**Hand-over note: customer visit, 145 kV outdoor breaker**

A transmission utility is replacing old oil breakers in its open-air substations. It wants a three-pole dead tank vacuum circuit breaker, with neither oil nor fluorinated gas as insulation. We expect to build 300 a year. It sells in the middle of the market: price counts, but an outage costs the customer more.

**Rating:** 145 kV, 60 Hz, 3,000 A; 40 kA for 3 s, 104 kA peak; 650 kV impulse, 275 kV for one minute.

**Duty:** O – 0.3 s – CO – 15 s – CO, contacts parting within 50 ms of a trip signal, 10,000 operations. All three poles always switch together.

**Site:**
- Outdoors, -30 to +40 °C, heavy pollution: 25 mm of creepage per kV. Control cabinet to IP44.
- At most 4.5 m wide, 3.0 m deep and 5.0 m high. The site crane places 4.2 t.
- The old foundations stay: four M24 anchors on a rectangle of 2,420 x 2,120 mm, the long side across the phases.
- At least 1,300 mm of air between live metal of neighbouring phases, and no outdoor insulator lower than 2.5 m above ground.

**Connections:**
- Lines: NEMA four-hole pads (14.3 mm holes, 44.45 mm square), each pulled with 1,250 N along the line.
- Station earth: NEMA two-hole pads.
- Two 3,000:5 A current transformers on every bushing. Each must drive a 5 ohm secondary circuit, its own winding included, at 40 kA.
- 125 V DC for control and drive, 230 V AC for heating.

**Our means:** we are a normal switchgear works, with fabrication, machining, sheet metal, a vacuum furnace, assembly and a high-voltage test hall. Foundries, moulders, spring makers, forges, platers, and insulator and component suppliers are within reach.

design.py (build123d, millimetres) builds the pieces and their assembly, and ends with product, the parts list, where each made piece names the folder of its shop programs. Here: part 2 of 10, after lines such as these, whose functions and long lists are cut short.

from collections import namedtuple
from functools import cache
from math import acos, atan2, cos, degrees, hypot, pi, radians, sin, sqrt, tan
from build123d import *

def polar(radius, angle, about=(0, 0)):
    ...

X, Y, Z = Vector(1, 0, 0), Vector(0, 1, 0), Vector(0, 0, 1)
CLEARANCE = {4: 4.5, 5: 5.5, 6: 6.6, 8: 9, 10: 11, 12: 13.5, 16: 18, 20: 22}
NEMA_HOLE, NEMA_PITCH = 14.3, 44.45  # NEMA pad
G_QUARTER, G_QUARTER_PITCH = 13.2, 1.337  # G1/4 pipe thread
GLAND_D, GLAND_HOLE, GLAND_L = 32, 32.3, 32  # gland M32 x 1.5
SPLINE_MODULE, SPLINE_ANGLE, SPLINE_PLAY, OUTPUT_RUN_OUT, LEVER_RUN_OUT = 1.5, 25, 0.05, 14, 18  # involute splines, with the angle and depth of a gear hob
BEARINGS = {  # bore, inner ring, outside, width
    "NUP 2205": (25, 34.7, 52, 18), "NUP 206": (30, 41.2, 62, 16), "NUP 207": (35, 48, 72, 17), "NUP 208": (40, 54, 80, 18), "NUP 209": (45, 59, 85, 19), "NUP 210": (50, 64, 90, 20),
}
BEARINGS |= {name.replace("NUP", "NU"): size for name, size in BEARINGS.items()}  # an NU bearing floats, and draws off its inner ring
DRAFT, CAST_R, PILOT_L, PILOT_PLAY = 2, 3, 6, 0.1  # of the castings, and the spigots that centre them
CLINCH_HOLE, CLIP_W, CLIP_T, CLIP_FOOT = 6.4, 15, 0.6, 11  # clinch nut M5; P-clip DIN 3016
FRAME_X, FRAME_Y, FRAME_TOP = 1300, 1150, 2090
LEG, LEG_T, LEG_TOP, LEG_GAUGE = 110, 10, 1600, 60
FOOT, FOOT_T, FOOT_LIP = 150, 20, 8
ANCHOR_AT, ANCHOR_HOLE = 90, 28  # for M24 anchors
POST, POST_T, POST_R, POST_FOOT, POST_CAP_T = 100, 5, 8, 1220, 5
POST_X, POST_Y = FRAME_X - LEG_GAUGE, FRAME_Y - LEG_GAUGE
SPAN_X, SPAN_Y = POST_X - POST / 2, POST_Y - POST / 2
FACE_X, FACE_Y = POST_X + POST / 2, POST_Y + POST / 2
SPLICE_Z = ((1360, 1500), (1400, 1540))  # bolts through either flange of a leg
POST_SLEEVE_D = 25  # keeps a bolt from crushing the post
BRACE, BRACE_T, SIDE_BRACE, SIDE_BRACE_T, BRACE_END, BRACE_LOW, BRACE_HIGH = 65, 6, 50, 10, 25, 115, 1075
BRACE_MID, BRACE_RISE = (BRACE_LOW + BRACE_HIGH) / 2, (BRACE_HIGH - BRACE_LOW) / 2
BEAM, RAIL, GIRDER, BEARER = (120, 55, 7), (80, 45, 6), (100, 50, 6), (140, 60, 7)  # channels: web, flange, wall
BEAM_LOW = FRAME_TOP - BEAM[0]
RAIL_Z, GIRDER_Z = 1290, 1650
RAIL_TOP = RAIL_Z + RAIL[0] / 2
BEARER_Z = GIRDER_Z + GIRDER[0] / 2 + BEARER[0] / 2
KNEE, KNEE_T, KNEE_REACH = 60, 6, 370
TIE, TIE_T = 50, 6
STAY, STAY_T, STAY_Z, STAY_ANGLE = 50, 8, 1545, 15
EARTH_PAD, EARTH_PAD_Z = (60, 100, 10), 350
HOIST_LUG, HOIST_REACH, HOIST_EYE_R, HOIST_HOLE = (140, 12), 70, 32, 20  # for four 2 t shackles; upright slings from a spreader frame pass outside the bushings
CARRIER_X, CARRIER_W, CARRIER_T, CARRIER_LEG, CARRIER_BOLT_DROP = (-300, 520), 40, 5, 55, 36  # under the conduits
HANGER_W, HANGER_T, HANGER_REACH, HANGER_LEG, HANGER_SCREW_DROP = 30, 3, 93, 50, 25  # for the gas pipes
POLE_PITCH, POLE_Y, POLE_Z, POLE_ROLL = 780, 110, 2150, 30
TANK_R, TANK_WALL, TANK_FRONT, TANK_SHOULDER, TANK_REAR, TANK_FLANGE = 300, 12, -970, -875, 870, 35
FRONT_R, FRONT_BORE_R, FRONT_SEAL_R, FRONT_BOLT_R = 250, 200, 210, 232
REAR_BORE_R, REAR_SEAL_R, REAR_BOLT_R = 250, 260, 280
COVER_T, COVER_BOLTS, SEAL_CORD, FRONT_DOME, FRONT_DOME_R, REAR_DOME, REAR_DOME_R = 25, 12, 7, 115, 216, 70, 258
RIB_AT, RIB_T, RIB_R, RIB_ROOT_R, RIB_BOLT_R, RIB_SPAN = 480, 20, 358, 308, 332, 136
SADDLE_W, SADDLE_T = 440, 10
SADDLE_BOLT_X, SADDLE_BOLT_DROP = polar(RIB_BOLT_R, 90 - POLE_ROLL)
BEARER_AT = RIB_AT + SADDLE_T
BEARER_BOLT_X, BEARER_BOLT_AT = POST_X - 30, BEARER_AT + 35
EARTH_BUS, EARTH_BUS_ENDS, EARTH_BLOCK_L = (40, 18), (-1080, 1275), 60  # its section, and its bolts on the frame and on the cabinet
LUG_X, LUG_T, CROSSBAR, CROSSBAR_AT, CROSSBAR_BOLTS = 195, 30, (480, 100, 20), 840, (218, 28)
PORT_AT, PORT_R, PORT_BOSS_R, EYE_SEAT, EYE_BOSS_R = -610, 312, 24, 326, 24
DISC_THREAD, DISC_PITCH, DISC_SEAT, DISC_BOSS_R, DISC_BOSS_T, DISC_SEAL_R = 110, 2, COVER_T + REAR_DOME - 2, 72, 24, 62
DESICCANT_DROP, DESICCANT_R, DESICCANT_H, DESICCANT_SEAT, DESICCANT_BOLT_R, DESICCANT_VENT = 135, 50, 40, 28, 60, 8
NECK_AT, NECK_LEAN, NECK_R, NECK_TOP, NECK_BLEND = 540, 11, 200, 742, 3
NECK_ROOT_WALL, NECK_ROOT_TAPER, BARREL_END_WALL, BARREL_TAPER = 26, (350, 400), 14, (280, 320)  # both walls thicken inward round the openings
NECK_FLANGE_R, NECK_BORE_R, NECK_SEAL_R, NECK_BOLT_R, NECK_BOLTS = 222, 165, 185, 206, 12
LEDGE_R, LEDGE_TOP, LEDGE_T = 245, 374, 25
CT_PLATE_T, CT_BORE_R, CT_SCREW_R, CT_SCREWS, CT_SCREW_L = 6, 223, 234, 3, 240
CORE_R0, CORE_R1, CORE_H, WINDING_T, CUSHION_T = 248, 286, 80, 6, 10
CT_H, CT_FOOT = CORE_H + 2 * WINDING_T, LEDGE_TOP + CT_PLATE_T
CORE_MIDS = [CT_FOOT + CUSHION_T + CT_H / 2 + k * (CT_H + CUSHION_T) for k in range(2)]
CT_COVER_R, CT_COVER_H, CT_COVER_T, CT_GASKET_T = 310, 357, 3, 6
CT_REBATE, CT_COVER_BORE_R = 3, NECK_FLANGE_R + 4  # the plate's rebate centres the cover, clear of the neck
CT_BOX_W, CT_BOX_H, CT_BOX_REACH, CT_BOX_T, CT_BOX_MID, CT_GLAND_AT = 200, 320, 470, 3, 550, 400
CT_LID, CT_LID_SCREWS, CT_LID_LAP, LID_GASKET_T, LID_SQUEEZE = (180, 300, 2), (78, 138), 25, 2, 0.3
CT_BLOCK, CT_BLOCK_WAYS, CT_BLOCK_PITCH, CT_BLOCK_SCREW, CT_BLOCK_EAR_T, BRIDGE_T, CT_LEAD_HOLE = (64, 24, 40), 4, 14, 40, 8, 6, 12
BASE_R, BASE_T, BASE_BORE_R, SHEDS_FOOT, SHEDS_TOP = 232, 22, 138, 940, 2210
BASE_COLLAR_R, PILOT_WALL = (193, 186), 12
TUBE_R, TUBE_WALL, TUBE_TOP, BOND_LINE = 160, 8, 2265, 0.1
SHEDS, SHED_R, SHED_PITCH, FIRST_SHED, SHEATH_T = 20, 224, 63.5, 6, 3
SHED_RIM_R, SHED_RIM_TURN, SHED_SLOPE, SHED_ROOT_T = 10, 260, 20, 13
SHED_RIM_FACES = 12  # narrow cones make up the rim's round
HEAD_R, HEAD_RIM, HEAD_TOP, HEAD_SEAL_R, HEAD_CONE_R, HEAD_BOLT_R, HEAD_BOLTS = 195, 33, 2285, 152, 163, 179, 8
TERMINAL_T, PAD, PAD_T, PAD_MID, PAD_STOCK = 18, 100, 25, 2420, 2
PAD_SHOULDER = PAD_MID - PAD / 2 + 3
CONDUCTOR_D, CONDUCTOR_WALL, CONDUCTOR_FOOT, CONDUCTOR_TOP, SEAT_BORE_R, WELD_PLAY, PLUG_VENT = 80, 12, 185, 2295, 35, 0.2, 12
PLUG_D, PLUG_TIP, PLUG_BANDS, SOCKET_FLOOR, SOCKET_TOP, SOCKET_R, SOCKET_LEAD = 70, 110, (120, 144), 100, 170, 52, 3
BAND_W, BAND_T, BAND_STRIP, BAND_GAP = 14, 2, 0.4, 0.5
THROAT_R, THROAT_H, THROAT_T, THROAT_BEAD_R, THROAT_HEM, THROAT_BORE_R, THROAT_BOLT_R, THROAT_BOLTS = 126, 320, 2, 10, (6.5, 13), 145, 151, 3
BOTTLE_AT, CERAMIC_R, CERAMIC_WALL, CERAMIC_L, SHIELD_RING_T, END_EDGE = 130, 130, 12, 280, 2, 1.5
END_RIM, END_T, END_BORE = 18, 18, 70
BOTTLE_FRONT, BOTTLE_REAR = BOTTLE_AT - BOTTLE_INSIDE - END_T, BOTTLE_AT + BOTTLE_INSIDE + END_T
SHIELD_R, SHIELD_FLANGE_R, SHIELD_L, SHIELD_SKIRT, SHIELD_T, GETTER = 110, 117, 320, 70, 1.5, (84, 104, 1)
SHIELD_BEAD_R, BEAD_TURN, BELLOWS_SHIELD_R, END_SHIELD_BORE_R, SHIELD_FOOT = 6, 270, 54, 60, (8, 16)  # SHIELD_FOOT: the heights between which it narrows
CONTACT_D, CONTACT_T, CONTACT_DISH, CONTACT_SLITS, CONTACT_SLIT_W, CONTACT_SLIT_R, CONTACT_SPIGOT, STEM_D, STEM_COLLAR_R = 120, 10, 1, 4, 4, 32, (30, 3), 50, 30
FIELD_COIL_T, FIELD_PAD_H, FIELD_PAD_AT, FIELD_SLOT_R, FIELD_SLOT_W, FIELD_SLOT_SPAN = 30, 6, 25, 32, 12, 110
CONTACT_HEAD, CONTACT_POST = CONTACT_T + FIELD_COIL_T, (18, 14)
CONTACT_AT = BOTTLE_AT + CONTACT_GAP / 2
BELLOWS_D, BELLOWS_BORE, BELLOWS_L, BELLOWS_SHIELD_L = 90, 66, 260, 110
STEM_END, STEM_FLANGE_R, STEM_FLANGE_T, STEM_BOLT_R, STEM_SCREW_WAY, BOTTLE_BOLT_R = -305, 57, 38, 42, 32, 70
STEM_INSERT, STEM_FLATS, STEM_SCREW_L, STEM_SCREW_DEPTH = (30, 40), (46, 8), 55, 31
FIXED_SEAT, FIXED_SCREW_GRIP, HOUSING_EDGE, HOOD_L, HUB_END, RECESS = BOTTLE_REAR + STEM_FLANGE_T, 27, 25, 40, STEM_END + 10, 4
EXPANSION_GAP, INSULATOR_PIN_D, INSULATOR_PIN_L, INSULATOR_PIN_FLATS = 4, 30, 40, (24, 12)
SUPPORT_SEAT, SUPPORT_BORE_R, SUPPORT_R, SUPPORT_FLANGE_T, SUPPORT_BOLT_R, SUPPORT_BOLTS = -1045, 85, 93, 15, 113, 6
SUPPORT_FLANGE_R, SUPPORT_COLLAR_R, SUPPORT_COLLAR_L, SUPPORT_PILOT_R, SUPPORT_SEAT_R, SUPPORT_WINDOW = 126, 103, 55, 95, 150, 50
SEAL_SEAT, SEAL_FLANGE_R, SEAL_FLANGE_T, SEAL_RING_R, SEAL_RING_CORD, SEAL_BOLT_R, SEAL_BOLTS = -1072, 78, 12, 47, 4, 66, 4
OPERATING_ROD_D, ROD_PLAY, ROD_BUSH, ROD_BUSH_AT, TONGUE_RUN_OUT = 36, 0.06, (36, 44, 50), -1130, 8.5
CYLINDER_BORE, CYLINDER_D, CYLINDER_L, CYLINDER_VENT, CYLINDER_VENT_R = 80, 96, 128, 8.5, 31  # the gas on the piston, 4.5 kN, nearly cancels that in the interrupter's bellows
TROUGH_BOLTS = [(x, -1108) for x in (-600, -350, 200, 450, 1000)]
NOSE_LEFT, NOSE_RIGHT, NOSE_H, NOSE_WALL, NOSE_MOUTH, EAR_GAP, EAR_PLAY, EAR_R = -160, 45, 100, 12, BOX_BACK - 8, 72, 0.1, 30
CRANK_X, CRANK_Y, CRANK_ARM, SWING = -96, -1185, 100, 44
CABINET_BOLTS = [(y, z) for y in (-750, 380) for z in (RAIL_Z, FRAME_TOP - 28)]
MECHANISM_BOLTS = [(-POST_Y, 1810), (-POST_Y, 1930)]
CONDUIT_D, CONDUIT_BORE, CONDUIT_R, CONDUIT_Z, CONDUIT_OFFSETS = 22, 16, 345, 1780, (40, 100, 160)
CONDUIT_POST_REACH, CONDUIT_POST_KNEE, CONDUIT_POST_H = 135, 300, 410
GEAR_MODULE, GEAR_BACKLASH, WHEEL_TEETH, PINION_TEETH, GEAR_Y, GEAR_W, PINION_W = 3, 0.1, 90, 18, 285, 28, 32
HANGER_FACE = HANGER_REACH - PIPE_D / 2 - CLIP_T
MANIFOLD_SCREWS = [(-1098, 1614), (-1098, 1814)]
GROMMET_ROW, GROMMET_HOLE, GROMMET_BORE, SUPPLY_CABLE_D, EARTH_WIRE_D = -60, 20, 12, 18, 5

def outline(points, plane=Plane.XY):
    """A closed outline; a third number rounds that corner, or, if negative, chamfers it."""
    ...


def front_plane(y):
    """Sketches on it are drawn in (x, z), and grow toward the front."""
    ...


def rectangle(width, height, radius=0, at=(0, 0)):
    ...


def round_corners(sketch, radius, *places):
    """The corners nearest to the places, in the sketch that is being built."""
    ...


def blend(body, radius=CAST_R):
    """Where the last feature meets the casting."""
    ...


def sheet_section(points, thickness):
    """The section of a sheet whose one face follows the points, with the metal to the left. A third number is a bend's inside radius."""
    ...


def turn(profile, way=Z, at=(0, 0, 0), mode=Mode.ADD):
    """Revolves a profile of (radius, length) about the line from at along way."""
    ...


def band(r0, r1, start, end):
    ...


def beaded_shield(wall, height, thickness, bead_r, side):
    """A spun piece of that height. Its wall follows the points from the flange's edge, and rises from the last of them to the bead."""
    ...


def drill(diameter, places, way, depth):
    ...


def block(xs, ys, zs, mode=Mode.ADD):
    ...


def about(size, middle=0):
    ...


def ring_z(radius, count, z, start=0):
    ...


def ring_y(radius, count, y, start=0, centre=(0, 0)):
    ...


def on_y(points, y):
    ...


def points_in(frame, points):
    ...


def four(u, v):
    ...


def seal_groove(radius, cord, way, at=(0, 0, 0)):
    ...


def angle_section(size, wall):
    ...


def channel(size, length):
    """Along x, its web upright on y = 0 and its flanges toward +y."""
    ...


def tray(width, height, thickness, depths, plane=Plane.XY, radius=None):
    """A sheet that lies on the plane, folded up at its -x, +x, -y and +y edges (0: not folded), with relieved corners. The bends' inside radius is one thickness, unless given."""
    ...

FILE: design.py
def hexagon(flats, z0, z1, mode=Mode.ADD):
    with BuildSketch(Plane.XY.offset(z0)) as sketch:
        RegularPolygon(flats / 2, 6, major_radius=False)
    extrude(sketch.sketch, z1 - z0, mode=mode)


def sphere_radius(radius, rise):
    return (radius**2 + rise**2) / (2 * rise)


def dome(radius, rise, way, at, mode=Mode.ADD):
    """A spherical cap on the circle of that radius."""
    with BuildSketch(Plane(at, x_dir=X, z_dir=X.cross(way))) as section:
        with BuildLine():
            Polyline((0, rise), (0, 0), (radius, 0))
            RadiusArc((0, rise), (radius, 0), sphere_radius(radius, rise))
        make_face()
    revolve(section.sketch, Axis(at, way), mode=mode)


def tooth_half(module, teeth, pressure_angle, backlash, radius):
    """The angle from an involute tooth's middle to its flank."""
    pitch_r = module * teeth / 2
    base_r = pitch_r * cos(radians(pressure_angle))
    involute = lambda r: tan(acos(base_r / r)) - acos(base_r / r)
    return degrees((pi * module / 2 - backlash) / (2 * pitch_r) + involute(pitch_r) - involute(radius))


def spline_d(teeth, modules):
    """So many modules over the pitch diameter: a shaft's outside is 2, and a hub's bore -1."""
    return SPLINE_MODULE * (teeth + modules)


def spline_flanks(teeth, root=-1.2, backlash=0):
    """Three points on each flank, all the way round."""
    radii = [spline_d(teeth, modules) / 2 for modules in (root, 0, 2.4)]
    return [[polar(r, 360 * k / teeth + side * tooth_half(SPLINE_MODULE, teeth, SPLINE_ANGLE, backlash, r)) for r in radii[::-side]] for k in range(teeth) for side in (-1, 1)]


def spline_outline(flanks, plane):
    with BuildSketch(plane) as sketch:
        with BuildLine():
            for flank, following in zip(flanks, flanks[1:] + flanks[:1]):
                ThreePointArc(*flank)
                Line(flank[-1], following[0])
        make_face()
    return sketch.sketch


def splined_bore(teeth, y0, y1):
    drill(spline_d(teeth, -1), [(0, y0, 0)], Y, y1 - y0)
    extrude(spline_outline(spline_flanks(teeth), front_plane(y1)), y1 - y0, mode=Mode.SUBTRACT)


def spline_gaps(teeth, y0, y1):
    with BuildSketch(front_plane(y1)) as gaps:
        Circle(spline_d(teeth, 4) / 2)
        add(spline_outline(spline_flanks(teeth, -2.5, SPLINE_PLAY), Plane.XY), mode=Mode.SUBTRACT)
    extrude(gaps.sketch, y1 - y0, mode=Mode.SUBTRACT)


def gear_outline(teeth, phase, plane):
    """Involute teeth of 20 degrees."""
    pitch_r = GEAR_MODULE * teeth / 2
    base_r, root_r, tip_r = pitch_r * cos(radians(20)), pitch_r - 1.25 * GEAR_MODULE, pitch_r + GEAR_MODULE
    half = lambda r: tooth_half(GEAR_MODULE, teeth, 20, GEAR_BACKLASH, r)
    start_r = max(base_r, root_r - 0.5)
    radii = [start_r + (tip_r - start_r) * (k / 4) ** 1.5 for k in range(5)]
    flanks = [[polar(r, side * half(r)) for r in radii] for side in (-1, 1)]
    with BuildSketch() as tooth:
        with BuildLine():
            for flank in flanks:
                Spline(*flank)
            ThreePointArc(flanks[0][-1], (tip_r, 0), flanks[1][-1])
            Polyline(flanks[0][0], *[polar(root_r - 1, side * half(start_r)) for side in (-1, 1)], flanks[1][0])
        make_face()
    with BuildSketch(plane) as sketch:
        Circle(root_r)
        with PolarLocations(0, teeth, phase):
            add(tooth.sketch)
        fillet([corner for corner in sketch.vertices() if hypot(corner.X, corner.Y) < root_r + 0.01], 0.45 * GEAR_MODULE)
    return sketch.sketch


def sleeve(bore, outside, length, way=Z):
    with BuildPart() as part:
        turn(band(bore / 2, outside / 2, 0, length), way)
    return part.part


def coil_spring(spring):
    return sleeve(spring.outside - 2 * spring.wire, spring.outside, spring.fitted)


# Frame


def make_leg():
    with BuildPart() as leg:
        extrude(outline(angle_section(LEG, LEG_T), Plane.XY.offset(FOOT_T)), LEG_TOP - FOOT_T)
        drill(CLEARANCE[16], [(LEG_GAUGE, 0, z) for z in (BRACE_LOW, BRACE_HIGH, *SPLICE_Z[0])], Y, LEG_T)
        drill(CLEARANCE[16], [(0, LEG_GAUGE, z) for z in (BRACE_LOW, BRACE_HIGH, *SPLICE_Z[1])], X, LEG_T)
    return leg.part


def make_foot():
    with BuildPart() as foot:
        extrude(outline(rectangle(FOOT, FOOT, 8, (FOOT / 2 - FOOT_LIP,) * 2)), FOOT_T)
        drill(ANCHOR_HOLE, [(ANCHOR_AT, ANCHOR_AT, 0)], Z, FOOT_T)
    return foot.part


def make_earth_pad():
    width, height, thickness = EARTH_PAD
    with BuildPart() as pad:
        extrude(outline([(0, -height / 2), (width, -height / 2, 8), (width, height / 2, 8), (0, height / 2)], Plane.YZ), thickness)
        drill(NEMA_HOLE, [(0, width - 24, z) for z in about(NEMA_PITCH)], X, thickness)  # NEMA pad, two holes
    return pad.part


def make_post(carries_mechanism=False):
    with BuildPart() as post:
        length, foot = FRAME_TOP - POST_CAP_T - POST_FOOT, Plane.XY.offset(POST_FOOT)
        extrude(outline(rectangle(POST, POST, POST_R), foot), length)
        extrude(outline(rectangle(POST - 2 * POST_T, POST - 2 * POST_T, POST_R - POST_T), foot), length, mode=Mode.SUBTRACT)
        heights = [*SPLICE_Z[0], *[z for _, z in MECHANISM_BOLTS if carries_mechanism]]
        drill(POST_SLEEVE_D, [(0, -POST / 2, z) for z in heights], Y, POST)
        drill(POST_SLEEVE_D, [(-POST / 2, 0, z) for z in SPLICE_Z[1]], X, POST)
    return post.part


def make_mechanism_post():
    return make_post(carries_mechanism=True)


def make_post_sleeve():
    return sleeve(CLEARANCE[16], POST_SLEEVE_D, POST)


def make_post_cap():
    with BuildPart() as cap:
        extrude(outline(rectangle(POST, POST, POST_R)), POST_CAP_T)
        drill(12, [(0, 0, 0)], Z, POST_CAP_T)  # vent for the zinc bath
    return cap.part


def make_hoist_lug():
    """Welded to the rear face of a post, near its side wall."""
    (height, thickness), tip = HOIST_LUG, HOIST_REACH + HOIST_EYE_R
    with BuildPart() as lug:
        extrude(outline([(0, 0), (0, -height), (tip, -2 * HOIST_EYE_R, 30), (tip, 0, 30)], Plane.YZ), thickness / 2, both=True)
        drill(HOIST_HOLE, [(-thickness / 2, HOIST_REACH, -HOIST_EYE_R)], X, thickness)
    return lug.part


def make_rear_beam():
    with BuildPart() as beam:
        channel(BEAM, 2 * SPAN_X)
    return beam.part


def make_front_beam():
    with BuildPart() as beam:
        channel(BEAM, 2 * SPAN_X)
        drill(CLEARANCE[10], [(x, y + FACE_Y, BEAM[0] / 2) for x, y in TROUGH_BOLTS], -Z, BEAM[2])
    return beam.part


def make_rail():
    with BuildPart() as rail:
        channel(RAIL, 2 * SPAN_X)
    return rail.part


def make_cabinet_rail():
    with BuildPart() as rail:
        channel(RAIL, 2 * SPAN_Y)
        drill(CLEARANCE[12], [(y, 0, 0) for y, z in CABINET_BOLTS if z == RAIL_Z], Y, RAIL[2])
    return rail.part


def make_girder():
    """Drawn for the left side; turned over, it serves on the right."""
    with BuildPart() as girder:
        channel(GIRDER, 2 * SPAN_Y)
        drill(CLEARANCE[12], [(-POLE_Y - BEARER_BOLT_AT, POST_X - BEARER_BOLT_X, GIRDER[0] / 2)], -Z, GIRDER[0])
    return girder.part


def make_valve_post():
    """Its x runs up from the middle between rail and beam."""
    with BuildPart() as post:
        channel(BEARER, BEAM_LOW - RAIL_TOP)
        drill(8, [(z - (BEAM_LOW + RAIL_TOP) / 2, y + FACE_Y, BEARER[0] / 2) for y, z in MANIFOLD_SCREWS], -Z, BEARER[2])
    return post.part


def make_knee():
    """An angle along z, mitred to lie between post and beam; its heel is the short edge."""
    half = hypot(KNEE_REACH, KNEE_REACH) / 2
    with BuildPart() as knee:
        extrude(outline(angle_section(KNEE, KNEE_T)), half + KNEE, both=True)
        for end in (-1, 1):
            split(bisect_by=Plane((0, 0, end * half), z_dir=(1, 0, -end)))
    return knee.part


def make_tie(carries_cabinet=False):
    """Its z runs down from the top of the frame."""
    with BuildPart() as tie:
        extrude(outline(angle_section(TIE, TIE_T), Plane.YZ), SPAN_Y, both=True)
        if carries_cabinet:
            drill(CLEARANCE[12], [(-y, 0, FRAME_TOP - z) for y, z in CABINET_BOLTS if z != RAIL_Z], Y, TIE_T)
    return tie.part


def make_cabinet_tie():
    return make_tie(carries_cabinet=True)


def make_stay():
    half, mitre = SPAN_Y / cos(radians(STAY_ANGLE)), STAY / 2 * tan(radians(STAY_ANGLE))
    with BuildPart() as stay:
        extrude(outline([(-half - mitre, -STAY / 2), (half - mitre, -STAY / 2), (half + mitre, STAY / 2), (-half + mitre, STAY / 2)], Plane.XZ), STAY_T)
    return stay.part


def make_end_brace():
    half = hypot(POST_X, BRACE_RISE)
    with BuildPart() as brace:
        extrude(outline([(y, z - BRACE / 2) for y, z in angle_section(BRACE, BRACE_T)], Plane.YZ), half + BRACE_END, both=True)
        drill(CLEARANCE[16], [(x, 0, 0) for x in (-half, 0, half)], Y, BRACE_T)
    return brace.part


def make_side_brace():
    half = hypot(POST_Y, BRACE_RISE)
    with BuildPart() as brace:
        block(about(2 * (half + BRACE_END)), (0, SIDE_BRACE_T), about(SIDE_BRACE))
        drill(CLEARANCE[16], [(x, 0, 0) for x in (-half, 0, half)], Y, SIDE_BRACE_T)
    return brace.part


def make_brace_spacer():
    return sleeve(CLEARANCE[16], 50, LEG_T)


def make_bearer():
    """The front one is welded into the frame; the rear one is bolted, and so is set to the tanks' ribs."""
    with BuildPart() as bearer:
        channel(BEARER, 2 * (POST_X - 2))
        drill(CLEARANCE[12], [(x, BEARER_BOLT_AT - BEARER_AT, -BEARER[0] / 2) for x in about(2 * BEARER_BOLT_X)], Z, BEARER[2])
        drill(CLEARANCE[8], [(side * x, 0, carrier_top() - CARRIER_BOLT_DROP - BEARER_Z) for x in CARRIER_X for side in (-1, 1)], Y, BEARER[2])
        drill(CLEARANCE[12], [(x, 0, POLE_Z - RIB_BOLT_R - BEARER_Z) for x in (-POLE_PITCH, 0, POLE_PITCH)], Y, BEARER[2])
    return bearer.part


def carrier_top():
    return CONDUIT_Z - CONDUIT_D / 2 - CLIP_T


def make_conduit_carrier():
    """It spans from bearer to bearer; drawn from the middle of its top."""
    section = [(BEARER_AT, -CARRIER_LEG), (BEARER_AT, 0, CARRIER_T), (-BEARER_AT, 0, CARRIER_T), (-BEARER_AT, -CARRIER_LEG)]
    with BuildPart() as carrier:
        extrude(outline(sheet_section(section, CARRIER_T), Plane.YZ), CARRIER_W / 2, both=True)
        drill(CLEARANCE[8], [(0, -BEARER_AT, -CARRIER_BOLT_DROP)], Y, 2 * BEARER_AT)
        drill(CLEARANCE[6], [(0, y - POLE_Y + CONDUIT_D / 2 + CLIP_FOOT, 0) for y in conduit_ys()], -Z, CARRIER_T)
    return carrier.part


def make_conduit_post():
    """It rises from a carrier between two tanks. A pole's two conduits are tied to its sides with stainless ties, and so stand clear of the tank."""
    edge = [(0, 0), (-CONDUIT_POST_REACH, CONDUIT_POST_KNEE, 40), (-CONDUIT_POST_REACH, CONDUIT_POST_H, 10)]
    left, right = ([(x + shift, *rest) for x, *rest in edge] for shift in about(CARRIER_W))
    with BuildPart() as post:
        extrude(outline(right + left[::-1]), CARRIER_T / 2, both=True)
        extrude(tie_slots([Pos(-CONDUIT_POST_REACH, POLE_Z - carrier_top()) * Rot(0, 0, 90)], CONDUIT_D - 4), CARRIER_T, both=True, mode=Mode.SUBTRACT)
    return post.part


def make_pipe_hanger():
    """Drawn from its bolt, under the flange that it hangs from."""
    with BuildPart() as hanger:
        extrude(outline(sheet_section([(HANGER_FACE, -HANGER_LEG), (HANGER_FACE, 0, HANGER_T), (-HANGER_W / 2, 0)], HANGER_T), Plane.YZ), HANGER_W / 2, both=True)
        drill(CLEARANCE[8], [(0, 0, 0)], -Z, HANGER_T)
        drill(CLEARANCE[6], [(0, HANGER_FACE, -HANGER_SCREW_DROP)], -Y, HANGER_T)
    return hanger.part


def make_saddle():
    """Drawn about the tank's axis."""
    foot, top = BEARER_Z - 40 - POLE_Z, -230
    with BuildPart() as saddle:
        extrude(outline(rectangle(SADDLE_W, top - foot, 12, (0, (top + foot) / 2)), front_plane(SADDLE_T)), SADDLE_T)
        drill(2 * (RIB_ROOT_R + 2), [(0, 0, 0)], Y, SADDLE_T)
        drill(CLEARANCE[16], [(x, 0, -SADDLE_BOLT_DROP) for x in about(2 * SADDLE_BOLT_X)], Y, SADDLE_T)
        drill(CLEARANCE[12], [(0, 0, -RIB_BOLT_R)], Y, SADDLE_T)
    return saddle.part


def earth_bus_holes():
    return [(x, 0, 0) for x in (-POLE_PITCH, 0, POLE_PITCH, *EARTH_BUS_ENDS)]


def make_earth_bus():
    """720 mm2, for 40 kA over 3 s. It lies in contact grease on a bare face of each tank's front rib, and bonds the tanks and the cabinet to the frame."""
    (width, thickness), (left, right) = EARTH_BUS, EARTH_BUS_ENDS
    with BuildPart() as bus:
        block((left - width / 2, right + width / 2), (0, thickness), about(width))
        drill(CLEARANCE[12], earth_bus_holes(), Y, thickness)
    return bus.part


def make_earth_block():
    """Drawn from its bolt, on the bare face that takes the Earth bus."""
    width, depth = EARTH_BUS[0], RIB_T + SADDLE_T
    with BuildPart() as lug:
        block((-width / 2, EARTH_BLOCK_L - width / 2), (-depth, 0), about(width))
        drill(12, [(0, 0, 0)], -Y, depth)
    return lug.part


# Tanks


def neck_place(end):
    """On a tank: z runs up the bushing, y toward the other one. end is -1 at the front, 1 at the rear."""
    return Rot(0, 0, 90 + 90 * end) * Pos(0, -NECK_AT, 0) * Rot(NECK_LEAN, 0, 0)


def neck_line(end):
    plane = Plane(neck_place(end))
    return plane.z_dir, plane.origin


def tank_ribs(section):
    """Under the tank. The section is (radius, length outward from the saddle's face)."""
    for end in (-1, 1):
        points = [(radius, end * (RIB_AT + y), *corner) for radius, y, *corner in section]
        revolve(outline(points, Plane.XY.rotated((0, 90 - RIB_SPAN / 2, 0))), Axis.Y, RIB_SPAN)


def blend_necks(body, radius):
    """Where they meet the barrel."""
    fillet(body.edges().filter_by(GeomType.BSPLINE), radius)


def tank_outside():
    ledge_foot, step_top = LEDGE_TOP - LEDGE_T, LEDGE_TOP + CT_PLATE_T
    with BuildPart() as outside:
        turn([(0, TANK_FRONT), (FRONT_R, TANK_FRONT), (FRONT_R, TANK_FRONT + 15, 20), (TANK_R, TANK_SHOULDER, 150), (TANK_R, TANK_REAR), (0, TANK_REAR)], Y)
        for end in (-1, 1):
            turn([(0, 100), (NECK_R, 100), (NECK_R, ledge_foot - LEDGE_R + NECK_R), (LEDGE_R, ledge_foot), (LEDGE_R, LEDGE_TOP), (NECK_FLANGE_R, LEDGE_TOP), (NECK_FLANGE_R, step_top),
                  (NECK_R, step_top + 4, 6), (NECK_R, NECK_TOP - 60), (NECK_FLANGE_R, NECK_TOP - TANK_FLANGE), (NECK_FLANGE_R, NECK_TOP), (0, NECK_TOP)], *neck_line(end))
        blend_necks(outside, NECK_BLEND)
        tank_ribs([(TANK_R - 2, 18), (RIB_ROOT_R, 6), (RIB_ROOT_R, 0), (RIB_R, 0), (RIB_R, -RIB_T), (RIB_ROOT_R, -RIB_T), (RIB_ROOT_R, -RIB_T - 6), (TANK_R - 2, -RIB_T - 18)])
        for station in (PORT_AT, 0):  # the gas port, and a pad for the gate
            turn([(0, TANK_R - 10), (PORT_BOSS_R + 24, TANK_R - 10), (PORT_BOSS_R, PORT_R), (0, PORT_R)], -Z, (0, station, 0))
        turn([(0, TANK_R - 10), (EYE_BOSS_R + 22, TANK_R - 10), (EYE_BOSS_R + 2, TANK_R + 4, 8), (EYE_BOSS_R, EYE_SEAT), (0, EYE_SEAT)])
    return outside.part


def tank_room():
    """What the gas fills, between the flanges and round the two lugs."""
    inside_r, neck_inside_r, front_inner, rear_inner = TANK_R - TANK_WALL, NECK_R - TANK_WALL, TANK_FRONT + TANK_FLANGE, TANK_REAR - TANK_FLANGE
    end_r, root_r, (thin, thick) = TANK_R - BARREL_END_WALL, NECK_R - NECK_ROOT_WALL, BARREL_TAPER
    with BuildPart() as room:
        turn([(0, TANK_FRONT), (FRONT_BORE_R, TANK_FRONT), (FRONT_BORE_R, front_inner, -5), (FRONT_R - 2, front_inner + 3, 10), (end_r, TANK_SHOULDER + 4, 134),
              (end_r, -thick), (inside_r, -thin), (inside_r, thin), (end_r, thick),
              (end_r, rear_inner - 10, -8), (REAR_BORE_R, rear_inner, -5), (REAR_BORE_R, TANK_REAR), (0, TANK_REAR)], Y)
        for end in (-1, 1):
            turn([(0, 90), (root_r, 90), (root_r, NECK_ROOT_TAPER[0]), (neck_inside_r, NECK_ROOT_TAPER[1]),
                  (neck_inside_r, NECK_TOP - 60), (NECK_BORE_R, NECK_TOP - TANK_FLANGE), (NECK_BORE_R, NECK_TOP), (0, NECK_TOP)], *neck_line(end))
        blend_necks(room, NECK_BLEND + TANK_WALL)
        for end in (-1, 1):
            block((end * LUG_X, end * TANK_R), (CROSSBAR_AT - LUG_T, CROSSBAR_AT), about(CROSSBAR[1]), Mode.SUBTRACT)
    return room.part


def make_tank():
    with BuildPart() as tank:
        add(tank_outside())
        add(tank_room(), mode=Mode.SUBTRACT)
        for end in (-1, 1):
            drill(12, points_in(neck_place(end), ring_z(NECK_BOLT_R, NECK_BOLTS, NECK_TOP, 15)), -neck_line(end)[0], 29)
            drill(8, points_in(neck_place(end), ring_z(CT_SCREW_R, CT_SCREWS, LEDGE_TOP, 90)), -neck_line(end)[0], 18)
            # The ribs are drilled so that one tank stands upright or rolled to either side.
            rib_bolts = on_y([polar(RIB_BOLT_R, 270 + k * POLE_ROLL) for k in range(-2, 3)], end * (RIB_AT - RIB_T))
            drill(CLEARANCE[16], rib_bolts, Y * end, RIB_T)
        drill(12, on_y(four(*CROSSBAR_BOLTS), CROSSBAR_AT), -Y, LUG_T)
        drill(12, ring_y(FRONT_BOLT_R, COVER_BOLTS, TANK_FRONT, 15), Y, 26)
        drill(16, ring_y(REAR_BOLT_R, COVER_BOLTS, TANK_REAR, 15), -Y, 31)
        drill(G_QUARTER, [(0, PORT_AT, -PORT_R)], Z, 30)
        drill(16, [(0, 0, EYE_SEAT)], -Z, 28)  # for an eye that lifts the tank before its bushings are on
    return tank.part


def crank_housing_stations():
    """From its joint face: the seats of the support and the seal flange, the mouths of the bush and the nose, and the crank shaft."""
    return [station - TANK_FRONT for station in (SUPPORT_SEAT, SEAL_SEAT, ROD_BUSH_AT, NOSE_MOUTH - POLE_Y, CRANK_Y - POLE_Y)]


def ear_outline():
    *_, mouth, shaft = crank_housing_stations()
    return [(NOSE_LEFT + 8, mouth + 10), (CRANK_X - EAR_R, shaft - EAR_R, EAR_R - 2), (CRANK_X + EAR_R, shaft - EAR_R, EAR_R - 2), (CRANK_X + 46, mouth + 10)]


def crank_housing_outside():
    pilot_r, mouth = FRONT_BORE_R - PILOT_PLAY, crank_housing_stations()[3]
    with BuildPart() as outside:
        turn([(0, PILOT_L), (pilot_r, PILOT_L, -2), (pilot_r, 0), (FRONT_R, 0), (FRONT_R, -COVER_T, -4), (0, -COVER_T)], Y)
        dome(FRONT_DOME_R, FRONT_DOME, -Y, (0, -COVER_T, 0))
        extrude(outline(band(NOSE_LEFT, NOSE_RIGHT, mouth, -COVER_T)), NOSE_H / 2, both=True, taper=DRAFT)
        blend(outside)
        extrude(outline(ear_outline()), NOSE_H / 2, both=True, taper=DRAFT)
    return outside.part

def nose_pockets(mode):
    """One for the crank link, and a deeper one beside it that evens the walls."""
    _, seal, bush, mouth, _ = crank_housing_stations()
    left = NOSE_LEFT + NOSE_WALL
    for right, floor in ((NOSE_RIGHT - NOSE_WALL, bush), (-38, seal - 20)):
        with BuildPart(mode=Mode.PRIVATE) as pocket:
            extrude(outline(rectangle(right - left, EAR_GAP, 8, ((right + left) / 2, 0)), front_plane(floor)), floor - mouth)
            fillet(pocket.faces().sort_by(Axis.Y)[-1].edges(), CAST_R)
        add(pocket.part, mode=mode)


def crank_housing_room(mode):
    support, seal, *_ = crank_housing_stations()
    inside_r, seal_r, step = FRONT_BORE_R - PILOT_WALL, SEAL_FLANGE_R + PILOT_PLAY, support - RECESS - 1
    turn([(0, PILOT_L), (inside_r, PILOT_L), (inside_r, -30), (SUPPORT_SEAT_R, support), (SUPPORT_PILOT_R, support), (SUPPORT_PILOT_R, step), (seal_r, step, -1), (seal_r, seal), (0, seal)], Y, mode=mode)


def make_crank_housing():
    """The front cover, with the nose and ears that carry the bell crank. Drawn from its joint face."""
    support, seal, bush, mouth, shaft = crank_housing_stations()
    with BuildPart() as housing:
        add(crank_housing_outside())
        block((NOSE_LEFT, NOSE_RIGHT), (mouth, shaft - 2 * EAR_R), about(EAR_GAP), Mode.SUBTRACT)
        nose_pockets(Mode.SUBTRACT)
        crank_housing_room(Mode.SUBTRACT)
        seal_groove(FRONT_SEAL_R, SEAL_CORD, -Y)
        drill(OPERATING_ROD_D + 2, [(0, seal, 0)], -Y, seal - bush)
        drill(ROD_BUSH[1], [(0, bush, 0)], Y, ROD_BUSH[2])
        drill(CLEARANCE[12], ring_y(FRONT_BOLT_R, COVER_BOLTS, 0, 15), -Y, COVER_T)
        drill(10, ring_y(SUPPORT_BOLT_R, SUPPORT_BOLTS, support, 15), -Y, 20)
        drill(8, ring_y(SEAL_BOLT_R, SEAL_BOLTS, seal, 45), -Y, 17)
        drill(CYLINDER_VENT, ring_y(CYLINDER_VENT_R, SEAL_BOLTS, seal, 45), -Y, seal - bush)
        drill(BEARINGS["NUP 2205"][0], [(CRANK_X, shaft, -NOSE_H / 2)], Z, NOSE_H)
    return housing.part


def desiccant_pad(cover, stock=0):
    extrude(outline(rectangle(2 * DESICCANT_BOLT_R + 16, 16, 7), Plane((0, DESICCANT_SEAT + 39, -DESICCANT_DROP), X, -Y)), 39 + stock, taper=DRAFT)
    blend(cover)


def rear_cover_shell():
    pilot_r, inside_r, spring_line, crown = REAR_BORE_R - PILOT_PLAY, REAR_BORE_R - PILOT_WALL - 2, 20, COVER_T + REAR_DOME
    with BuildPart() as shell:
        with BuildSketch() as section:
            with BuildLine():
                Polyline((inside_r, spring_line), (inside_r + 2, -PILOT_L), (pilot_r - 2, -PILOT_L), (pilot_r, 2 - PILOT_L), (pilot_r, 0), (TANK_R, 0), (TANK_R, COVER_T - 4),
                         (TANK_R - 4, COVER_T), (REAR_DOME_R, COVER_T))
                RadiusArc((0, crown), (REAR_DOME_R, COVER_T), sphere_radius(REAR_DOME_R, REAR_DOME))
                Line((0, crown), (0, crown - TANK_WALL))
                RadiusArc((0, crown - TANK_WALL), (inside_r, spring_line), sphere_radius(inside_r, crown - TANK_WALL - spring_line))
            make_face()
            Polygon((0, DISC_SEAT - DISC_BOSS_T), (DISC_BOSS_R, DISC_SEAT - DISC_BOSS_T), (DISC_BOSS_R + 8, DISC_SEAT - 10), (DISC_BOSS_R, DISC_SEAT), (0, DISC_SEAT), align=None)
            round_corners(section, CAST_R, (inside_r, spring_line), (DISC_BOSS_R + 4, DISC_SEAT - DISC_BOSS_T + 8))
        revolve(axis=Axis.Y)
    return shell.part


def make_rear_cover():
    with BuildPart() as cover:
        add(rear_cover_shell())
        drill(DISC_THREAD, [(0, 0, 0)], Y, COVER_T + REAR_DOME)
        seal_groove(DISC_SEAL_R, SEAL_RING_CORD, -Y, (0, DISC_SEAT, 0))
        desiccant_pad(cover)
        drill(5, ring_y(DESICCANT_BOLT_R, 2, DESICCANT_SEAT, 0, (0, -DESICCANT_DROP)), Y, 14)
        seal_groove(REAR_SEAL_R, SEAL_CORD, Y)
        drill(CLEARANCE[16], ring_y(REAR_BOLT_R, COVER_BOLTS, 0, 15), Y, COVER_T)
    return cover.part


def make_desiccant_cup():
    with BuildPart() as cup:
        turn(sheet_section([(0, DESICCANT_H), (DESICCANT_R, DESICCANT_H, 6), (DESICCANT_R, 0, 2), (DESICCANT_BOLT_R + 9, 0)], SHIELD_T))
        drill(CLEARANCE[5], ring_z(DESICCANT_BOLT_R, 2, 0), Z, SHIELD_T)
        drill(DESICCANT_VENT, [(0, 0, DESICCANT_H), *ring_z(28, 6, DESICCANT_H)], Z, SHIELD_T)
    return cup.part


def make_crossbar():
    length, width, thickness = CROSSBAR
    with BuildPart() as bar:
        extrude(outline(rectangle(length, width, 10), front_plane(thickness)), thickness)
        drill(CLEARANCE[12], on_y(four(*CROSSBAR_BOLTS), 0), Y, thickness)
        drill(INSULATOR_PIN_D, [(0, 0, 0)], Y, thickness)
    return bar.part


# Current transformers


def ct_ring(section):
    with BuildPart() as ring:
        turn(section)
        drill(CLEARANCE[8], ring_z(CT_SCREW_R, CT_SCREWS, 0, 90), Z, CT_PLATE_T)
    return ring.part


def make_ct_plate():
    seat_r, seat = CT_COVER_R - CT_COVER_T - 0.5, CT_PLATE_T - CT_REBATE
    return ct_ring([(CT_BORE_R, 0), (CT_COVER_R, 0), (CT_COVER_R, seat), (seat_r, seat), (seat_r, CT_PLATE_T), (CT_BORE_R, CT_PLATE_T)])


def make_ct_clamp_ring():
    return ct_ring(band(CT_BORE_R, CORE_R1 + WINDING_T, 0, CT_PLATE_T))


def make_ct_cushion():
    return sleeve(2 * (CT_SCREW_R + 4), 2 * (CORE_R1 + WINDING_T), CUSHION_T)


def make_ct_core():
    return sleeve(2 * CORE_R0, 2 * CORE_R1, CORE_H)


def make_ct_winding():
    """600 turns, for 3000 to 5 A. The leads leave by the opening that faces the terminal box."""
    with BuildPart() as winding:
        turn([(*corner, -WINDING_T / 2) for corner in band(CORE_R0 - WINDING_T, CORE_R1 + WINDING_T, -WINDING_T, CORE_H + WINDING_T)])
        turn(band(CORE_R0, CORE_R1, 0, CORE_H), mode=Mode.SUBTRACT)
        drill(CT_LEAD_HOLE, [(0, (CORE_R0 + CORE_R1) / 2, CORE_H / 2)], Y, CORE_R1 - CORE_R0)
    return winding.part


def make_ct_cover():
    with BuildPart() as cover:
        turn(sheet_section([(CT_COVER_R, -CT_REBATE), (CT_COVER_R, CT_COVER_H, 20), (CT_COVER_BORE_R, CT_COVER_H)], CT_COVER_T))
        drill(GROMMET_HOLE, [(0, CT_COVER_R, z - CT_FOOT) for z in CORE_MIDS], -Y, 10)
    return cover.part


def make_ct_gasket():
    """A channel round the cover's inner edge. Through it the Base flange clamps the cover, which so forms no shorted turn round the cores."""
    lip_r, under = BASE_R + 10, -CT_COVER_T
    with BuildPart() as gasket:
        turn([(NECK_FLANGE_R, under - 2), (BASE_R, under - 2), (BASE_R, under), (CT_COVER_BORE_R, under), (CT_COVER_BORE_R, 0), (lip_r, 0), (lip_r, CT_GASKET_T), (NECK_FLANGE_R, CT_GASKET_T)])
    return gasket.part


def ct_box_depth():
    return CT_BOX_REACH - sqrt(CT_COVER_R**2 - (CT_BOX_W / 2 - CT_BOX_T) ** 2)


def make_ct_box():
    """Its front, top and bottom, drawn about the bushing's axis."""
    with BuildPart() as box:
        tray(CT_BOX_W, CT_BOX_H, CT_BOX_T, (0, 0, ct_box_depth(), ct_box_depth()), front_plane(CT_BOX_REACH))
        Cylinder(CT_COVER_R, CT_BOX_H, mode=Mode.SUBTRACT)
        extrude(ct_lid_outline(CT_LID_LAP, CT_BOX_REACH), CT_BOX_T, mode=Mode.SUBTRACT)
        drill(CLINCH_HOLE, on_y(four(*CT_LID_SCREWS), CT_BOX_REACH), -Y, CT_BOX_T)
        drill(GLAND_HOLE, [(0, CT_GLAND_AT, -CT_BOX_H / 2)], Z, CT_BOX_T)
    return box.part


def make_ct_box_side():
    back, front, half = CT_BOX_REACH - ct_box_depth(), CT_BOX_REACH - CT_BOX_T, CT_BOX_H / 2 - CT_BOX_T
    with BuildPart() as side:
        extrude(outline([(back, -half), (front, -half, CT_BOX_T), (front, half, CT_BOX_T), (back, half)], Plane.YZ), CT_BOX_T / 2, both=True)
    return side.part


def ct_lid_outline(inset, y):
    return outline(rectangle(CT_LID[0] - 2 * inset, CT_LID[1] - 2 * inset, 10), front_plane(y))


def make_ct_box_lid():
    thickness = CT_LID[2]
    with BuildPart() as lid:
        extrude(ct_lid_outline(0, thickness), thickness)
        drill(CLEARANCE[5], on_y(four(*CT_LID_SCREWS), 0), Y, thickness)
    return lid.part


def make_ct_lid_gasket():
    with BuildPart() as gasket:
        extrude(ct_lid_outline(0, LID_GASKET_T), LID_GASKET_T)
        extrude(ct_lid_outline(CT_LID_LAP, LID_GASKET_T), LID_GASKET_T, mode=Mode.SUBTRACT)
        drill(CLEARANCE[5], on_y(four(*CT_LID_SCREWS), 0), Y, LID_GASKET_T)
    return gasket.part


def make_ct_bridge():
    """Welded across the box, it carries the terminal block."""
    with BuildPart() as bridge:
        block(about(CT_BOX_W - 2 * CT_BOX_T), (-BRIDGE_T, 0), about(CT_BLOCK[2]))
        drill(5, [(x, 0, 0) for x in about(2 * CT_BLOCK_SCREW)], -Y, BRIDGE_T)
    return bridge.part


# Bushings


def make_base_flange():
    top, pilot_r, bond_r = SHEDS_FOOT - NECK_TOP, NECK_BORE_R - PILOT_PLAY, TUBE_R + BOND_LINE
    with BuildPart() as flange:
        turn([(THROAT_BORE_R, -PILOT_L), (pilot_r, -PILOT_L, -2), (pilot_r, 0), (BASE_R, 0), (BASE_R, BASE_T, -4), (BASE_COLLAR_R[0], BASE_T, -3), (BASE_COLLAR_R[1], top, -6),
              (bond_r, top, -2), (bond_r, BASE_T), (THROAT_BORE_R, BASE_T)])
        seal_groove(NECK_SEAL_R, SEAL_CORD, Z)
        drill(CLEARANCE[12], ring_z(NECK_BOLT_R, NECK_BOLTS, 0, 15), Z, BASE_T)
        drill(5, ring_z(THROAT_BOLT_R, THROAT_BOLTS, -PILOT_L), Z, 14)
    return flange.part


def make_insulator_tube():
    return sleeve(2 * (TUBE_R - TUBE_WALL), 2 * TUBE_R, TUBE_TOP - NECK_TOP - BASE_T)


def shed_section():
    """It slopes down from the sheath to a thick, round rim, whose underside is the drip edge. Drawn from that edge's level."""
    root_r, centre = TUBE_R + SHEATH_T, (SHED_R - SHED_RIM_R, SHED_RIM_R)
    rim = [polar(SHED_RIM_R, 90 - SHED_SLOPE - SHED_RIM_TURN * k / SHED_RIM_FACES, centre) for k in range(SHED_RIM_FACES, -1, -1)]
    root = rim[-1][1] + (rim[-1][0] - root_r) * tan(radians(SHED_SLOPE))
    return [(root_r, root - SHED_ROOT_T), *rim, (root_r, root)]


def make_sheds():
    """Silicone, moulded on the tube: 3940 of creepage, and 1300 of arcing distance."""
    root_r, length = TUBE_R + SHEATH_T, SHEDS_TOP - SHEDS_FOOT
    with BuildPart() as sheds:
        turn([(TUBE_R, 0), (root_r, 0), *[(r, FIRST_SHED + k * SHED_PITCH + z) for k in range(SHEDS) for r, z in shed_section()], (root_r, length), (TUBE_R, length)])
    return sheds.part


def make_top_flange():
    floor, top = TUBE_TOP - SHEDS_TOP, HEAD_TOP - SHEDS_TOP
    with BuildPart() as flange:
        turn([(TUBE_R + BOND_LINE, 0, -2), (180, 0, 8), (182, 24), (HEAD_R, top - HEAD_RIM), (HEAD_R, top), (BASE_BORE_R, top), (BASE_BORE_R, floor, -4), (TUBE_R + BOND_LINE, floor)])
        drill(10, ring_z(HEAD_BOLT_R, HEAD_BOLTS, top, 22.5), -Z, 22)
    return flange.part


def terminal_casting():
    """The conductor is welded into the socket under its cone."""
    mouth, seat, shoulder = TUBE_TOP - HEAD_TOP, CONDUCTOR_TOP - HEAD_TOP, PAD_SHOULDER - HEAD_TOP
    socket_r, pilot_r = CONDUCTOR_D / 2 + WELD_PLAY, BASE_BORE_R - PILOT_PLAY
    with BuildPart() as casting:
        turn([(0, 70), (13, 70, 6), (17, 56), (SEAT_BORE_R - 2, 46, 6), (SEAT_BORE_R, seat), (socket_r, seat), (socket_r, mouth, -2), (socket_r + 8, mouth), (socket_r + 10, 43, 4),
              (pilot_r - PILOT_WALL - 1, 10, 5), (pilot_r - PILOT_WALL, -PILOT_L), (pilot_r, -PILOT_L, -2), (pilot_r, 0),
              (HEAD_R, 0), (HEAD_R, TERMINAL_T, 6), (HEAD_CONE_R, TERMINAL_T), (32, 66, 10), (30, shoulder + PAD_STOCK), (0, shoulder + 6)])
        extrude(outline(rectangle(PAD, PAD, 10, (0, PAD_MID - HEAD_TOP)), Plane.XZ), PAD_T / 2 + PAD_STOCK, both=True, taper=DRAFT)
        blend(casting)
    return casting.part


def make_terminal():
    with BuildPart() as terminal:
        add(terminal_casting())
        for side in (-1, 1):
            block(about(PAD), (side * PAD_T / 2, side * PAD), (PAD_SHOULDER - HEAD_TOP, PAD_MID + PAD - HEAD_TOP), Mode.SUBTRACT)
        drill(NEMA_HOLE, on_y(rectangle(NEMA_PITCH, NEMA_PITCH, at=(0, PAD_MID - HEAD_TOP)), -PAD_T / 2), Y, PAD_T)  # NEMA pad, four holes
        seal_groove(HEAD_SEAL_R, SEAL_CORD, Z)
        drill(CLEARANCE[10], ring_z(HEAD_BOLT_R, HEAD_BOLTS, 0, 22.5), Z, TERMINAL_T)
    return terminal.part


def make_conductor():
    return sleeve(CONDUCTOR_D - 2 * CONDUCTOR_WALL, CONDUCTOR_D, CONDUCTOR_TOP - CONDUCTOR_FOOT)


def make_conductor_plug():
    shoulder, spigot_r = CONDUCTOR_FOOT - PLUG_TIP, CONDUCTOR_D / 2 - CONDUCTOR_WALL - WELD_PLAY
    with BuildPart() as plug:
        turn([(0, 0), (PLUG_D / 2, 0, -4), (PLUG_D / 2, shoulder - 13), (CONDUCTOR_D / 2, shoulder - 8), (CONDUCTOR_D / 2, shoulder), (spigot_r, shoulder), (spigot_r, shoulder + 25, -2), (0, shoulder + 25)])
        for start in PLUG_BANDS:
            turn(band(PLUG_D / 2 + BAND_GAP - BAND_T, PLUG_D, start - PLUG_TIP, start - PLUG_TIP + BAND_W), mode=Mode.SUBTRACT)
        drill(PLUG_VENT, [(0, 0, 0)], Z, shoulder + 25)  # vents the conductor
    return plug.part


def make_throat_shield():
    """Its rim is rolled away from the conductor: 12 kV/mm on the bead and 14.5 on the conductor, at the impulse voltage."""
    flange_r, (hem_w, hem_h) = NECK_BORE_R - 2, THROAT_HEM
    with BuildPart() as shield:
        add(beaded_shield([(flange_r - hem_w, -hem_h), (flange_r, -hem_h), (flange_r, 0), (THROAT_R, 0)], THROAT_H, THROAT_T, THROAT_BEAD_R, 1))
        drill(CLEARANCE[5], ring_z(THROAT_BOLT_R, THROAT_BOLTS, 0), -Z, THROAT_T)
    return shield.part


# Vacuum interrupter


def make_ceramic():
    with BuildPart() as ceramic:
        turn(band(CERAMIC_R - CERAMIC_WALL, CERAMIC_R, 0, CERAMIC_L), Y)
        chamfer(ceramic.edges().filter_by(GeomType.CIRCLE), 1)
    return ceramic.part


def make_fixed_end_plate(tapped=False):
    """Drawn from its outer face; the thin rim yields to the ceramic's expansion."""
    rim_r = CERAMIC_R - CERAMIC_WALL / 2
    with BuildPart() as plate:
        turn([(END_BORE / 2, 0, -1), (rim_r + END_EDGE, 0, -3), (rim_r + END_EDGE, END_T + END_RIM), (rim_r, END_T + END_RIM), (rim_r, END_T, -1), (END_BORE / 2, END_T)], Y)
        if tapped:
            drill(8, ring_y(BOTTLE_BOLT_R, 4, 0, 45), Y, 14)
    return plate.part


def make_moving_end_plate():
    return make_fixed_end_plate(tapped=True)


def make_end_shield():
    return beaded_shield([(END_SHIELD_BORE_R, 0), (SHIELD_R, 0)], SHIELD_SKIRT, SHIELD_T, SHIELD_BEAD_R, -1)


def make_centre_shield():
    """Two are brazed flange to flange on the shield ring. They stand 44 or more from all that is live while the contacts are open."""
    flange, (shoulder, neck) = SHIELD_RING_T / 2, SHIELD_FOOT
    return beaded_shield([(SHIELD_R - SHIELD_T, flange), (SHIELD_FLANGE_R, flange), (SHIELD_FLANGE_R, shoulder), (SHIELD_R, neck)], SHIELD_L / 2, SHIELD_T, SHIELD_BEAD_R, -1)


def make_shield_ring():
    return sleeve(2 * (SHIELD_R - SHIELD_T), 2 * CERAMIC_R, SHIELD_RING_T)


def make_bellows_shield():
    return beaded_shield([(STEM_D / 2 + 0.05, 0), (BELLOWS_SHIELD_R, 0)], BELLOWS_SHIELD_L, SHIELD_T, SHIELD_BEAD_R, 1)


def make_interrupter_bellows():
    """It has the tank's 10 bar inside, against vacuum. Alloy 625 keeps its yield of 415 MPa through the brazing furnace.
    To EJMA: 210 MPa in the folds' walls, 17 bar allowed against in-plane squirm, and over 40,000 full strokes."""
    return sleeve(BELLOWS_BORE, BELLOWS_D, BELLOWS_L)


def contact_slits():
    return [[polar(radius, 360 * k / CONTACT_SLITS) for radius in (CONTACT_SLIT_R, CONTACT_D / 2 + CONTACT_SLIT_W)] for k in range(CONTACT_SLITS)]


def make_contact():
    """Drawn from its face. The slits stop the eddy currents that would weaken the coil's field."""
    seat_r, floor = CONTACT_SPIGOT[0] / 2 + 0.05, CONTACT_T - CONTACT_SPIGOT[1]
    with BuildPart() as contact:
        turn([(0, CONTACT_DISH), (20, CONTACT_DISH), (23, 0), (CONTACT_D / 2, 0, 5), (CONTACT_D / 2, CONTACT_T, -1), (seat_r, CONTACT_T, -0.5), (seat_r, floor), (0, floor)])
        with BuildSketch():
            for start, end in [map(Vector, slit) for slit in contact_slits()]:
                SlotCenterPoint((start + end) / 2, end, CONTACT_SLIT_W)
        extrude(amount=CONTACT_T, mode=Mode.SUBTRACT)
    return contact.part


def field_slot_edges():
    """A slot runs round the hub from one arm to the other, and there out through the rim."""
    start, middle, end = [polar(FIELD_SLOT_R, 90 + side * FIELD_SLOT_SPAN / 2) for side in (-1, 0, 1)]
    return Edge.make_line(end, (-CONTACT_D / 2 - FIELD_SLOT_W, end[1])), Edge.make_three_point_arc(start, middle, end)


def field_relief():
    """All of the coil's face but the two pads."""
    reach, edge = CONTACT_D / 2 + 20, field_slot_edges()[0].center().Y
    half = [(FIELD_PAD_AT, -reach), (FIELD_PAD_AT, -edge), (reach, -edge), (reach, reach)]
    return outline(half + [(-x, -y) for x, y in half])


def field_coil_blank():
    bore_r = CONTACT_SPIGOT[0] / 2 + 0.05
    with BuildPart() as coil:
        turn([(bore_r, 0), (CONTACT_D / 2, 0), (CONTACT_D / 2, FIELD_COIL_T, 8), (bore_r, FIELD_COIL_T, -0.5)])
    return coil.part


def make_field_coil():
    """Two arms lead the current out, and round the rim to the pads under the contact. The axial field of the two coils keeps the arc diffuse."""
    line, arc = field_slot_edges()
    with BuildSketch() as slot:
        SlotArc(arc, FIELD_SLOT_W)
        SlotCenterPoint(line @ 0.5, line @ 0, FIELD_SLOT_W)
    with BuildPart() as coil:
        add(field_coil_blank())
        with BuildSketch(), PolarLocations(0, 2):
            add(slot.sketch)
        extrude(amount=FIELD_COIL_T, mode=Mode.SUBTRACT)
        extrude(field_relief(), FIELD_PAD_H, dir=Z, mode=Mode.SUBTRACT)
    return coil.part


def make_contact_support():
    """It takes the contact force from the contact to the stem, and only 5 per cent of the current."""
    (spigot_d, spigot_l), (post_d, post_l) = CONTACT_SPIGOT, CONTACT_POST
    with BuildPart() as support:
        turn([(0, -spigot_l), (spigot_d / 2, -spigot_l), (spigot_d / 2, 0), (post_d / 2, 0), (post_d / 2, post_l), (spigot_d / 2, post_l), (spigot_d / 2, post_l + spigot_l), (0, post_l + spigot_l)])
    return support.part


def stem_spigot():
    return CONTACT_SPIGOT[0], FIELD_COIL_T - CONTACT_POST[1] - CONTACT_SPIGOT[1]


def make_fixed_stem():
    """This, the moving stem, its guide and the housings are drawn at their stations."""
    back, (spigot_d, spigot_l) = CONTACT_AT + CONTACT_HEAD, stem_spigot()
    seat_r = END_BORE / 2 - 0.05
    with BuildPart() as stem:
        turn([(0, back - spigot_l), (spigot_d / 2, back - spigot_l), (spigot_d / 2, back), (STEM_D / 2, back), (STEM_D / 2, BOTTLE_REAR - END_T - 8), (seat_r, BOTTLE_REAR - END_T),
              (seat_r, BOTTLE_REAR), (STEM_FLANGE_R, BOTTLE_REAR), (STEM_FLANGE_R, FIXED_SEAT, -1), (0, FIXED_SEAT)], Y)
        drill(12, ring_y(STEM_BOLT_R, 4, FIXED_SEAT, 45), -Y, STEM_SCREW_DEPTH)
    return stem.part
